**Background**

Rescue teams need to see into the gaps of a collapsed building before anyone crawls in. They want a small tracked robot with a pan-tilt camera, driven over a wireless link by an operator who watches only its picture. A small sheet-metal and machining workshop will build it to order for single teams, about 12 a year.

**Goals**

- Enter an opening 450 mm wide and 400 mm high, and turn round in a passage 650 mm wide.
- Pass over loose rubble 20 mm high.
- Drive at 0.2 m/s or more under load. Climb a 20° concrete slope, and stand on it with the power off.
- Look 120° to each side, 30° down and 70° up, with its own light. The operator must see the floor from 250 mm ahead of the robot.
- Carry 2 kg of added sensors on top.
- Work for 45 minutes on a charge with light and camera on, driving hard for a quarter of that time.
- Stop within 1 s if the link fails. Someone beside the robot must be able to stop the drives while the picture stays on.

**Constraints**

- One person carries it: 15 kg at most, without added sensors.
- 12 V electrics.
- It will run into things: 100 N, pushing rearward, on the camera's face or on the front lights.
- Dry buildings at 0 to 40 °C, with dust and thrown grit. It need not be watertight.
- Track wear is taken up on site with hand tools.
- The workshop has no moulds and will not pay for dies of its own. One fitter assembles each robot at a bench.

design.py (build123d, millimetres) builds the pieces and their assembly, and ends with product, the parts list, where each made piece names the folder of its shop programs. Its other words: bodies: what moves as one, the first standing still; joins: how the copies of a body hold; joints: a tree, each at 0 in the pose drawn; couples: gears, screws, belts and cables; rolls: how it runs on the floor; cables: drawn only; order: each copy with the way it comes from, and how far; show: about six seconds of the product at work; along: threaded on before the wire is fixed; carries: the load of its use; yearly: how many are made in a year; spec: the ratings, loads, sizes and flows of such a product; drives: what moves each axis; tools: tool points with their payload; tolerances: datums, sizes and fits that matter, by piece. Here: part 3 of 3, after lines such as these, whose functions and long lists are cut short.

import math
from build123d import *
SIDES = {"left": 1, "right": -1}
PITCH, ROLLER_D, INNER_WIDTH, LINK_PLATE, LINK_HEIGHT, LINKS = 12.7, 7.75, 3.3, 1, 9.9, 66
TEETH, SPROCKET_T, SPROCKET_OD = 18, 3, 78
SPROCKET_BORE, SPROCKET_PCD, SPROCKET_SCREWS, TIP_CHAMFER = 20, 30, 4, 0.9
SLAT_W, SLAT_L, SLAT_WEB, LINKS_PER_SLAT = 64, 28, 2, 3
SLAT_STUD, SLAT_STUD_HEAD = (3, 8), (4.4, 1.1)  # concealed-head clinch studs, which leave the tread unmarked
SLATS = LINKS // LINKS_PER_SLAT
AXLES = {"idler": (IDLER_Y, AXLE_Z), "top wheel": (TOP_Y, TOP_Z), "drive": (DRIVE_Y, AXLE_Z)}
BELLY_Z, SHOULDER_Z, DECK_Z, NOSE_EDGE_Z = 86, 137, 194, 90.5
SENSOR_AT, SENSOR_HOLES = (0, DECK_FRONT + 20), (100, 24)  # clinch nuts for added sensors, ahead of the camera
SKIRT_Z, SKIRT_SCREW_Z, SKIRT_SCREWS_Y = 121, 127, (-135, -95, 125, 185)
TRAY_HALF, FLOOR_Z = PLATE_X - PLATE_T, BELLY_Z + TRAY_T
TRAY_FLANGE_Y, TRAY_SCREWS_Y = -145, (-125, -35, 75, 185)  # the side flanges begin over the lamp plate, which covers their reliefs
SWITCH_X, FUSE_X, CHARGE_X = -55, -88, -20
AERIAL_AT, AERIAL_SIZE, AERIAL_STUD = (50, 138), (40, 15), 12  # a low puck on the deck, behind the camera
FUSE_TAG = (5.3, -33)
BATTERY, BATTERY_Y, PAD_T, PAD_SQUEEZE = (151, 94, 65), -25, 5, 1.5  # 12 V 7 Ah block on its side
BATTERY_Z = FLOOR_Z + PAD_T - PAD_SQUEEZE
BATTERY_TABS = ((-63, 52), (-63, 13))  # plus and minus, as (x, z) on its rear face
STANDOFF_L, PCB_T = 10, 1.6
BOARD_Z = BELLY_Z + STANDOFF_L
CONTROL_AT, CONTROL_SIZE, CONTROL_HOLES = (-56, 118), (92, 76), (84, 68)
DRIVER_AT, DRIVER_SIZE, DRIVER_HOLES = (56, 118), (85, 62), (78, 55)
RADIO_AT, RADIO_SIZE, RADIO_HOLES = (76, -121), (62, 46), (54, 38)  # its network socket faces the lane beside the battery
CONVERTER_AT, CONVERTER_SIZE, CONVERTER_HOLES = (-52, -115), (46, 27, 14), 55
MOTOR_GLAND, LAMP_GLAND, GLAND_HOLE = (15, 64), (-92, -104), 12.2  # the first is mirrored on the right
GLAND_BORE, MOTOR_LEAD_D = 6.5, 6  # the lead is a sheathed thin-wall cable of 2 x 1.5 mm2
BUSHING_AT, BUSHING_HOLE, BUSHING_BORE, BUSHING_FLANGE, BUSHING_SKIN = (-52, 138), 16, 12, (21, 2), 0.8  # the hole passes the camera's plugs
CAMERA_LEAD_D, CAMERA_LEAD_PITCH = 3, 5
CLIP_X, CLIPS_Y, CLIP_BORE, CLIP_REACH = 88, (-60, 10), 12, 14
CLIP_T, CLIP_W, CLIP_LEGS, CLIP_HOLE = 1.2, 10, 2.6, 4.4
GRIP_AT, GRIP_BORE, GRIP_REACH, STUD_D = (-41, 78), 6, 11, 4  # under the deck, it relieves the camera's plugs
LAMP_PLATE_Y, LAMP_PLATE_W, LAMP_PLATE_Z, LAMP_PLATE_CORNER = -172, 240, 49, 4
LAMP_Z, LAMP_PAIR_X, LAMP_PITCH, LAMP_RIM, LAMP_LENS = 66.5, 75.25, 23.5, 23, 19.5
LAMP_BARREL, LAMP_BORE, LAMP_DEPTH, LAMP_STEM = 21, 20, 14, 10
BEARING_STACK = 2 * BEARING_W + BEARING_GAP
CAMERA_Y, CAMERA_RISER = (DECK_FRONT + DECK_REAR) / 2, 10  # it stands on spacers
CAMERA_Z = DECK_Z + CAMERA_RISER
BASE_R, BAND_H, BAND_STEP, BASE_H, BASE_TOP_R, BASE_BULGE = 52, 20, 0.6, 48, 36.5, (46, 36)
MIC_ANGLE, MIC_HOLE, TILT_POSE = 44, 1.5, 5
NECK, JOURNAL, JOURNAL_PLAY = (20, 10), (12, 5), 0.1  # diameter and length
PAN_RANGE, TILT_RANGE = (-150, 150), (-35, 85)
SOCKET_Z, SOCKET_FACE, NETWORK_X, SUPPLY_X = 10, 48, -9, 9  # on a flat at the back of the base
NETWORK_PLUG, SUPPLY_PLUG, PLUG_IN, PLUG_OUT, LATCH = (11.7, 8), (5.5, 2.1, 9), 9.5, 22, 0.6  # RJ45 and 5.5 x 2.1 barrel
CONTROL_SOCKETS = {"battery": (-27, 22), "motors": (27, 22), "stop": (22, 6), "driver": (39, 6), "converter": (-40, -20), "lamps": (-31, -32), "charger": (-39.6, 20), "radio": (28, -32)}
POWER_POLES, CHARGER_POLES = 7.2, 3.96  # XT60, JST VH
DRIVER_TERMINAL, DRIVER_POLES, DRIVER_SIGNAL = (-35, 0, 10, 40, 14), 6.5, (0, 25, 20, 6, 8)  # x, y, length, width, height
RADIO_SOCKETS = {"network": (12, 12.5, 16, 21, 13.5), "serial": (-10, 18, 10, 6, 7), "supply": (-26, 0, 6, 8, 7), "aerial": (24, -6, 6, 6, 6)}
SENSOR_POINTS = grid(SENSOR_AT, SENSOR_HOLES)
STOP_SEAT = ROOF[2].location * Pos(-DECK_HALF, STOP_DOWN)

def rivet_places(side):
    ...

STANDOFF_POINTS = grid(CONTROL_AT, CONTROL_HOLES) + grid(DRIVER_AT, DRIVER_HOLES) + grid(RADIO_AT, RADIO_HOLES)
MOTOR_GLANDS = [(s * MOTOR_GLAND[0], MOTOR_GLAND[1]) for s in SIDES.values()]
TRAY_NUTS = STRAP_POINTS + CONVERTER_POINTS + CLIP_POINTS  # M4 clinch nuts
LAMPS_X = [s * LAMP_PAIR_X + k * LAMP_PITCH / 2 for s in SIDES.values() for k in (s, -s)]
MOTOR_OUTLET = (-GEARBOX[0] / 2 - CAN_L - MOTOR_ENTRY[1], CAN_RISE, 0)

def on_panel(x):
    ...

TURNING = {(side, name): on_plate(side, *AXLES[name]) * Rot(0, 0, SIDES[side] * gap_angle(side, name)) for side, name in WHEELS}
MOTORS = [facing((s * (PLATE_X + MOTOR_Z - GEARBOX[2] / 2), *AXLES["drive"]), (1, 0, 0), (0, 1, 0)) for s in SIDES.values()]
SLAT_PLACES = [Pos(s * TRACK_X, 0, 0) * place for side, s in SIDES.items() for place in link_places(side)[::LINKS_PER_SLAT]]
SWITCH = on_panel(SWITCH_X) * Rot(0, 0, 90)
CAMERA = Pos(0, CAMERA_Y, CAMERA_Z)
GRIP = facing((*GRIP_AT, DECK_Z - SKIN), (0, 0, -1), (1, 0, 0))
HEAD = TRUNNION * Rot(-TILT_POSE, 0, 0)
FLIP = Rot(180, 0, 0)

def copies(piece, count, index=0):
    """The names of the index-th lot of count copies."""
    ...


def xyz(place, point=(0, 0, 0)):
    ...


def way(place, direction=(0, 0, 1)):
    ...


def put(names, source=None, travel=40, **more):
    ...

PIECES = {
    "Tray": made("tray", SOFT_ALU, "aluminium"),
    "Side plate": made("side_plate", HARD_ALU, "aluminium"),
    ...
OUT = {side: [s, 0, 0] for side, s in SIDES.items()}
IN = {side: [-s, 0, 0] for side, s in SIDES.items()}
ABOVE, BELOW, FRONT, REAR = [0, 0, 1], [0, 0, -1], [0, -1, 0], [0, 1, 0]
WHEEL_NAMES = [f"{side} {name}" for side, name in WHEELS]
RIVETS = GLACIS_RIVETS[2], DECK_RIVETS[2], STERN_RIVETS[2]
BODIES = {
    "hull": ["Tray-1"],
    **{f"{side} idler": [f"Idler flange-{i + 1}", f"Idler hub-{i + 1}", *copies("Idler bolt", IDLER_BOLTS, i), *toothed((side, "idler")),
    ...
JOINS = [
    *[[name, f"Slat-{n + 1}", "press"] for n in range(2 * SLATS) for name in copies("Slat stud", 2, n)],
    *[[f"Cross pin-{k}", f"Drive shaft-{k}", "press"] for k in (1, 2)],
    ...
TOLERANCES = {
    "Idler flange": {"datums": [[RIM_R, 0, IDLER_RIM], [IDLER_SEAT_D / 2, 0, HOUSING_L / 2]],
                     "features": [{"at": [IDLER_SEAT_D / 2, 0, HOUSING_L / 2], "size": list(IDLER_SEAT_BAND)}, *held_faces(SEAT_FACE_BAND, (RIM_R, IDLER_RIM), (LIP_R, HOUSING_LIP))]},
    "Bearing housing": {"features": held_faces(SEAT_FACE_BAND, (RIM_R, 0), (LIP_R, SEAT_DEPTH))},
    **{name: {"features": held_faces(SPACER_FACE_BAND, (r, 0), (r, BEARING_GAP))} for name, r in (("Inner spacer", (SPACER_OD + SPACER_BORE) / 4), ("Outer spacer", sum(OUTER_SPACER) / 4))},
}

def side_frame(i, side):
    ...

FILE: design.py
def track(i, side):
    """The studs are pressed into the slats, and these are bolted to the lugs on the bench. The track goes on from outboard, with its three sprockets."""
    slats = {n: way(SLAT_PLACES[n] * FLIP) for n in range(i * SLATS, (i + 1) * SLATS)}
    nuts = lambda n: [put(name, path=[way(SLAT_PLACES[n], (0, 0, -SLAT_STUD[1])), [k * SLAT_W, 0, 0]]) for k, name in zip((-1, 1), copies("Lug nut", 2, n))]
    return [*[{"group": f"slat {n + 1}", "steps": [put(f"Slat-{n + 1}"), put(copies("Slat stud", 2, n), inward, 10)]} for n, inward in slats.items()],
            {"group": f"{side} track", "steps": [
                put(copies("Sprocket", len(AXLES), i)), put(f"{side.title()} chain-1", in_place="wound"),
                *[step for n in slats for step in (put(f"@slat {n + 1}", way(SLAT_PLACES[n]), 20), *nuts(n))]]},
            put(f"@{side} track", OUT[side], 80), put(copies("Sprocket screw", len(AXLES) * SPROCKET_SCREWS, i), OUT[side])]


def riveting(i):
    names, places = copies("Rivet", sum(RIVETS), i), rivet_places((1, -1)[i])
    return [put(names[sum(RIVETS[:k]):sum(RIVETS[:k + 1])], way(places[sum(RIVETS[:k])]), 20) for k in range(len(RIVETS))]


ORDER = [
    *side_frame(0, "left"), *side_frame(1, "right"),
    {"group": "lamp bar", "steps": [
        put("Lamp plate-1"), put(copies("Clinch nut", 4), BELOW, 8),
        *[put([f"Lamp {part}-{k + 1}" for part in ("body", "reflector", "emitter", "lens")], FRONT) for k in range(4)],
        put(copies("Lamp clamp", 2), REAR), put(copies("Lamp nut", 4), REAR)]},
    {"group": "rear panel", "steps": [
        put("Rear panel-1"), put(["Main switch-1", "Fuse holder-1", "Charge socket-1"], REAR, 60),
        put(["Fuse holder nut-1", "Charge socket nut-1"], FRONT, 60)]},
    {"group": "camera", "steps": [put(["Camera base-1", *BODIES["yoke"], *BODIES["head"]])]},
    {"group": "cover", "steps": [
        put("Cover-1"), put(copies("Deck nut", len(SENSOR_POINTS)), BELOW), put(copies("Deck screw", len(SENSOR_POINTS)), ABOVE), put("Grip stud-1", ABOVE), put("Left facet-1", OUT["left"], 60), *riveting(0), put("Right facet-1", OUT["right"], 60), *riveting(1),
        put(["Stop button body-1", "Stop button head-1"], way(STOP_SEAT)), *[put(f"Stop button {part}-1", way(STOP_SEAT * FLIP)) for part in ("nut", "contacts")],
        put(["Aerial-1", "Deck bushing-1", *copies("Camera spacer", 3)], ABOVE), put("@camera", ABOVE), put(["Network plug-1", "Supply plug-1"], REAR, 15),
        put([*copies("Camera screw", 3), "Aerial nut-1", "Cable grip-1"], BELOW), put("Grip nut-1", BELOW)]},
    put("Tray-1"), put(copies("Standoff", len(STANDOFF_POINTS)) + copies("Tray nut", len(TRAY_NUTS)), BELOW),
    put(copies("Cable gland", 2), ABOVE), put([*copies("Gland nut", 2), "Cable gland-3"], BELOW), put("Gland nut-3", ABOVE),
    *[step for i, side in enumerate(SIDES) for step in (put(f"@{side} frame", OUT[side], 100), put(copies("Tray screw", len(TRAY_SCREWS_Y), i) + copies("Flange screw", 2, i), IN[side], 30))],
    *track(0, "left"), *track(1, "right"),
    put("@lamp bar", FRONT, 60), put(copies("Lamp plate screw", 4), ABOVE),
    put(["Control board-1", "Motor driver-1", "Radio module-1", "Converter-1", "Battery pad-1", *copies("Cable clip", 4)], ABOVE, 60),
    put([*copies("Board screw", len(STANDOFF_POINTS)), *copies("Converter screw", 2), *copies("Clip screw", 4)], ABOVE, 60),
    put("@rear panel", REAR, 80), put(copies("Panel screw", 4), REAR),
    put("Battery-1", ABOVE, 80), put("Battery strap-1", ABOVE, 80), put(copies("Strap screw", 4), ABOVE, 80),
    put("@cover", ABOVE, 100), put(copies("Nose screw", 2), FRONT), *[put(copies("Skirt screw", len(SKIRT_SCREWS_Y) - 2, i), OUT[side], 80) for i, side in enumerate(SIDES)],
    *[step for i, side in enumerate(SIDES) for step in (put(f"Handle-{i + 1}", OUT[side], 80), put(copies("Handle screw", 2, i), OUT[side], 80))],
]


def lead(d, colour, *corners, bend=6):
    """A cable through its corners, which are rounded to bend diameters. A corner is a point on the hull, or (body, point)."""
    bodies = [c[0] if isinstance(c[0], str) else "hull" for c in corners]
    points = [Vector(*(c[1] if isinstance(c[0], str) else c)) for c in corners]
    runs = [b - a for a, b in zip(points, points[1:])]
    wanted = [0, *(bend * d * math.tan(math.radians(a.get_angle(b) / 2)) for a, b in zip(runs, runs[1:])), 0]
    room = [1, *(min(1, run.length / max(a + b, 1)) for run, a, b in zip(runs, wanted, wanted[1:])), 1]
    reach = [length * min(before, after) for length, before, after in zip(wanted, room, room[1:])]
    through = []
    for k, run in enumerate(runs):
        along = run.normalized()
        ends = [(bodies[k], points[k] + along * reach[k]), (bodies[k + 1], points[k + 1] - along * reach[k + 1])]
        through += [[body, [round(v, 2) for v in p], [round(v, 4) for v in along]] for body, p in ends[:1 + ((ends[1][1] - ends[0][1]).length > 0.5)]]
    return {"d": d, "finish": f"{colour} plastic", "through": through}


def upright(board, socket, rise, shift=(0, 0)):
    """The first two corners of a lead that rises from a socket, to the height rise."""
    x, y = board[0] + socket[0] + shift[0], board[1] + socket[1] + shift[1]
    return [(x, y, board[2] + PCB_T + (socket[4] if len(socket) > 2 else 3)), (x, y, rise)]


def clipped(side, dx, dz, beyond=18):
    """Through the two clips of a side, from the rear to a corner that lies beyond the front one."""
    return [(SIDES[side] * CLIP_X + dx, y, FLOOR_Z + CLIP_BORE / 2 + CLIP_T + dz) for y in (CLIPS_Y[1] + 22, CLIPS_Y[0] - beyond)]


def to_camera(side, plug_x, behind):
    """Through the grip under the deck and the grommet, to a plug at the back of the camera. side (1 or -1) is its place in both."""
    (lane, y, z), (x, hole_y) = xyz(GRIP, (side * CAMERA_LEAD_D / 2 - GRIP_REACH, 0, GRIP_BORE / 2 + CLIP_T)), BUSHING_AT
    x, plug_y, plug_z = x + side * CAMERA_LEAD_PITCH / 2, CAMERA_Y + SOCKET_FACE + PLUG_OUT, CAMERA_Z + SOCKET_Z
    return [(lane, y - 24, z), (lane, y + 18, z), (x, hole_y - 24, 168), (x, hole_y, 168), (x, hole_y, plug_z), (x + 16, plug_y + behind, plug_z), (plug_x, plug_y + behind, plug_z), (plug_x, plug_y, plug_z)]


def stop_lead(k):
    x, y = CONTROL_AT[0] + CONTROL_SOCKETS["stop"][0] + 1.25 * k, 88 - k
    return lead(1.6, "yellow", *upright(CONTROL, CONTROL_SOCKETS["stop"], 149, (1.25 * k, 0)), (x, y, 149), (x + 15, y, 173 - k), (30 * k, 140, 173 - k),
                *[xyz(STOP_SEAT, (out * k, 0, -40)) for out in (33, 19)])


def charge_lead(k, colour, rise, *onward):
    """From pole k (-1, 0 or 1) of the control board's charger socket."""
    return lead(2.5, colour, *upright(CONTROL, CONTROL_SOCKETS["charger"], rise, (0, k * CHARGER_POLES)), *onward)


def motor_lead(i, side):
    """The left one passes over the right one."""
    (x, y), outlet = MOTOR_GLANDS[i], xyz(MOTORS[i], MOTOR_OUTLET)
    rise, dip, turn = 142 + 5 * SIDES[side], 61, outlet[1] - 24
    return lead(MOTOR_LEAD_D, "black", *upright(DRIVER, DRIVER_TERMINAL, rise, (0, 2 * SIDES[side] * DRIVER_POLES)), (x, y, rise), (x, y, dip), (x + 22 * SIDES[side], turn, dip),
                (outlet[0], turn, outlet[2]), outlet, bend=3.2)


def lamp_link(x0, x1, *between):
    """From stem to stem, behind the lamp plate; between lists the corners as (x, z)."""
    return lead(2.5, "black", (x0, STEM_Y, LAMP_Z), *[(x, STEM_Y + 9, z) for x, z in ((x0, LAMP_Z), *between, (x1, LAMP_Z))], (x1, STEM_Y, LAMP_Z))


CONTROL, DRIVER, RADIO = [(*at, BOARD_Z) for at in (CONTROL_AT, DRIVER_AT, RADIO_AT)]
CONVERTER = (*CONVERTER_AT, FLOOR_Z + CONVERTER_SIZE[2] - PCB_T)
PLUS_TAB, MINUS_TAB = [(x, BATTERY_Y + BATTERY[1] / 2 + 6, BATTERY_Z + z) for x, z in BATTERY_TABS]
FUSE_IN, FUSE_OUT = xyz(on_panel(FUSE_X), (1.5, 0, -40)), xyz(on_panel(FUSE_X), (FUSE_TAG[0], 0, FUSE_TAG[1]))
SWITCH_IN, SWITCH_OUT = [xyz(SWITCH, (x, -5.5, -26)) for x in (10, 0)]
CHARGE_PLUS, CHARGE_MINUS = [xyz(on_panel(CHARGE_X), (x, 0, -18.5)) for x in (4, -4)]
LEFT_POLE, RIGHT_POLE = (POWER_POLES / 2, 0), (-POWER_POLES / 2, 0)
NETWORK_MOUTH = RADIO_AT[0] + RADIO_SOCKETS["network"][0], RADIO_AT[1] + RADIO_SIZE[1] / 2, BOARD_Z + 8
STEM_Y, (LEFT_OUTER, LEFT_INNER, RIGHT_OUTER, RIGHT_INNER) = LAMP_PLATE_Y + LAMP_DEPTH + LAMP_STEM, LAMPS_X

# Rails
#   12 V battery, 16 A at most: plus tab, 16 A slow fuse, main switch, control board; the minus tab goes straight to the board.
#   Charging, 14.7 V 2 A: socket, blocking diode and 3 A resettable fuse on the control board, main fuse, battery. The socket's pin is dead without a charger.
#   12 V motor rail, 14 A at most: relay on the control board, motor driver. The stop button lies in series with the relay's coil, so it cuts both drives.
#   12 V small loads, 1.8 A, behind a 2.5 A resettable fuse: controller, relay coil, lamps (1 A) and converter.
#   5 V from the converter, 1.3 A of its 3 A: radio module and camera.
# Loads
#   Drive motors, 4.2 A each, limited to 7 A: the driver's two H-bridges, by two-core cables of 1.5 mm2 through the rear glands. There are no encoders.
#     The controller reads both currents, stops a motor after 2 s over 5 A and tells the operator; each motor's own thermal cut-out backs it up.
#   Lamps: a MOSFET on the control board, by a two-core cable through the front gland, looped on from lamp to lamp.
#   Stop button: two cores to a plug on the control board, which also reads its state. They and the leads of camera and aerial have slack for lifting the cover.
#   Camera, 1 A: 5 V from the converter and a patch cable from the radio module. Its own board drives the pan and tilt steppers and the infrared ring.
#   Radio module: serial line to the control board, coaxial lead to the aerial.
CABLES = [
    lead(3, "red", PLUS_TAB, (PLUS_TAB[0], 125, PLUS_TAB[2]), (*FUSE_IN[:2], PLUS_TAB[2]), FUSE_IN),
    lead(3, "red", FUSE_OUT, (*FUSE_OUT[:2], 141), (SWITCH_IN[0], 168, 141), (SWITCH_IN[0], 168, SWITCH_IN[2]), SWITCH_IN),
    lead(3, "red", *upright(CONTROL, CONTROL_SOCKETS["battery"], 130, LEFT_POLE), (-62, 152, 130), (SWITCH_OUT[0], 168, SWITCH_OUT[2]), SWITCH_OUT),
    lead(3, "black", *upright(CONTROL, CONTROL_SOCKETS["battery"], 133, RIGHT_POLE), (MINUS_TAB[0], 80, 133), (MINUS_TAB[0], 50, MINUS_TAB[2]), MINUS_TAB),
    charge_lead(-1, "red", 126, (-108, 142, 126), (-108, 164, 98), (-36, 164, 98), (CHARGE_X, 178, CHARGE_PLUS[2]), CHARGE_PLUS),
    charge_lead(0, "black", 123, (-105, 146, 123), (-105, 161, 95), (CHARGE_X, 161, 95), (CHARGE_X, 178, CHARGE_MINUS[2]), CHARGE_MINUS),
    charge_lead(1, "red", 134, (-98, 166, 134), (*FUSE_OUT[:2], 134), FUSE_OUT),
    *map(stop_lead, (-1, 1)),
    *[lead(3, colour, *upright(CONTROL, CONTROL_SOCKETS["motors"], rise, pole), *upright(DRIVER, DRIVER_TERMINAL, rise, (0, k * DRIVER_POLES / 2))[::-1])
      for colour, pole, k, rise in (("red", RIGHT_POLE, -1, 134), ("black", LEFT_POLE, 1, 130))],
    lead(3.5, "grey", *upright(CONTROL, CONTROL_SOCKETS["driver"], 123), (15, 146, 123), *upright(DRIVER, DRIVER_SIGNAL, 123)[::-1]),
    *[motor_lead(i, side) for i, side in enumerate(SIDES)],
    lead(3.5, "black", *upright(CONTROL, CONTROL_SOCKETS["lamps"], 123), *clipped("right", -2.5, 2.5), (*LAMP_GLAND, 131), (*LAMP_GLAND, 52),
         (RIGHT_INNER, LAMP_GLAND[1], 52), (RIGHT_INNER, STEM_Y + 18, LAMP_Z), (RIGHT_INNER, STEM_Y, LAMP_Z)),
    lamp_link(RIGHT_INNER, RIGHT_OUTER), lamp_link(LEFT_INNER, LEFT_OUTER),
    lamp_link(RIGHT_INNER, LEFT_INNER, (-31, LAMP_Z), (-18, 51), (2, 51), (17, LAMP_Z)),  # it hangs into the notch
    lead(3, "black", *upright(CONTROL, CONTROL_SOCKETS["converter"], 119), (-98, 60, 115), *clipped("right", -2, -2.5), *upright(CONVERTER, (-16, 0, 0, 0, 0), 125)[::-1]),
    lead(3, "black", *upright(CONVERTER, (14, -6, 0, 0, 0), 123), *upright(RADIO, RADIO_SOCKETS["supply"], 123)[::-1]),
    lead(CAMERA_LEAD_D, "black", *upright(CONVERTER, (14, 6, 0, 0, 0), 123), (-70, -99, 123), *clipped("right", 2.5, 0)[::-1], (-86, 70, 143), (-94, 125, 153), (-76, 125, 172), (-76, 30, 172), (-54, 30, 178),
         *to_camera(-1, SUPPLY_X, 20), bend=4),
    lead(3, "grey", *upright(CONTROL, CONTROL_SOCKETS["radio"], 117), (50, 76, 117), (76, 50, 117), *clipped("left", -2.5, -1), (70, -84, 106), (66, -84, 130), *upright(RADIO, RADIO_SOCKETS["serial"], 130)[::-1]),
    lead(CAMERA_LEAD_D, "blue", NETWORK_MOUTH, (NETWORK_MOUTH[0], NETWORK_MOUTH[1] + PLUG_OUT + 3.5, NETWORK_MOUTH[2]), *clipped("left", 0, 4, beyond=6)[::-1], (86, 62, 153), (86, 115, 165), (45, 105, 171), (20, 32, 171), (-45, 32, 175),
         *to_camera(1, NETWORK_X, 14), bend=4),
    lead(2.5, "brown", (*AERIAL_AT, DECK_Z - AERIAL_STUD), (*AERIAL_AT, 150), (72, 178, 140), (104, 178, 125), (104, 150, 101), (104, 65, 101), *clipped("left", 2.5, -2.5), (102, -88, 104),
         *upright(RADIO, RADIO_SOCKETS["aerial"], 129)[::-1]),
]

product = {
    "name": "Tracked rescue robot with pan-tilt camera",
    "yearly": 12,
    "pieces": PIECES,
    "bodies": BODIES,
    "joins": JOINS,
    "tolerances": TOLERANCES,
    "joints": [
        # With its two screws eased, each axle carrier slides TAKE_UP forward and SLACKEN back; here it stands clamped
        *[{"name": name, "type": "hinge", "on": "hull", "moves": name, "at": xyz(place, (0, 0, BEARING_STACK / 2)), "axis": [1, 0, 0]} for name, place in zip(WHEEL_NAMES, TURNING.values())],
        {"name": "pan", "type": "hinge", "on": "hull", "moves": "yoke", "at": xyz(CAMERA, (0, 0, BASE_H - NECK[1] / 2)), "axis": [0, 0, 1], "range": list(PAN_RANGE)},
        {"name": "tilt", "type": "hinge", "on": "yoke", "moves": "head", "at": xyz(HEAD), "axis": [-1, 0, 0], "range": [end - TILT_POSE for end in TILT_RANGE]},
    ],
    "couples": [
        *[{"follows": WHEEL_NAMES[3 * i + k], "drive": f"{side} drive", "between": [f"Sprocket-{3 * i + k + 1}", f"Sprocket-{3 * i + 3}"], "belt": f"{side.title()} chain-1"} for i, side in enumerate(SIDES) for k in (0, 1)],
    ],
    "drives": [
        *[{"joint": f"{side} drive", "by": [f"Gearbox-{i + 1}", f"Gearbox shaft-{i + 1}"], "rated": 2.5, "peak": 4.5, "speed": 480} for i, side in enumerate(SIDES)],
        {"joint": "pan", "by": ["Camera base-1", "Yoke-1"], "rated": 0.06, "peak": 0.06, "speed": 30},
        {"joint": "tilt", "by": ["Yoke-1", "Head rear-1"], "rated": 0.034, "peak": 0.034, "speed": 30},
    ],
    "tools": [{"on": "Cover-1", "at": [*SENSOR_AT, DECK_Z], "payload_kg": 2}],
    "rolls": {"along": FRONT, "wheels": []},
    "cables": CABLES,
    "order": ORDER,
    "show": [
        {"move": {"left drive": 360, "right drive": 360, "roll": TEETH * PITCH}, "seconds": 1.5},
        {"light": True, "seconds": 0.3},
        {"move": {"pan": -90, "tilt": 45}, "seconds": 1.2},
        {"move": {"pan": 90, "tilt": -25}, "seconds": 2},
        {"move": {"pan": 0, "tilt": 0, "left drive": 0, "right drive": 0, "roll": 0}, "seconds": 1.5},
    ],
    "carries": [{"on": ["Cover-1"], "newtons": 20}],
    "spec": {"grams": 11000, "volts": 12,
             "loads": [{"on": "Head front-1", "newtons": 100, "way": REAR}, {"on": "Lamp plate-1", "newtons": 100, "way": REAR}]},  # driving into an obstacle
}
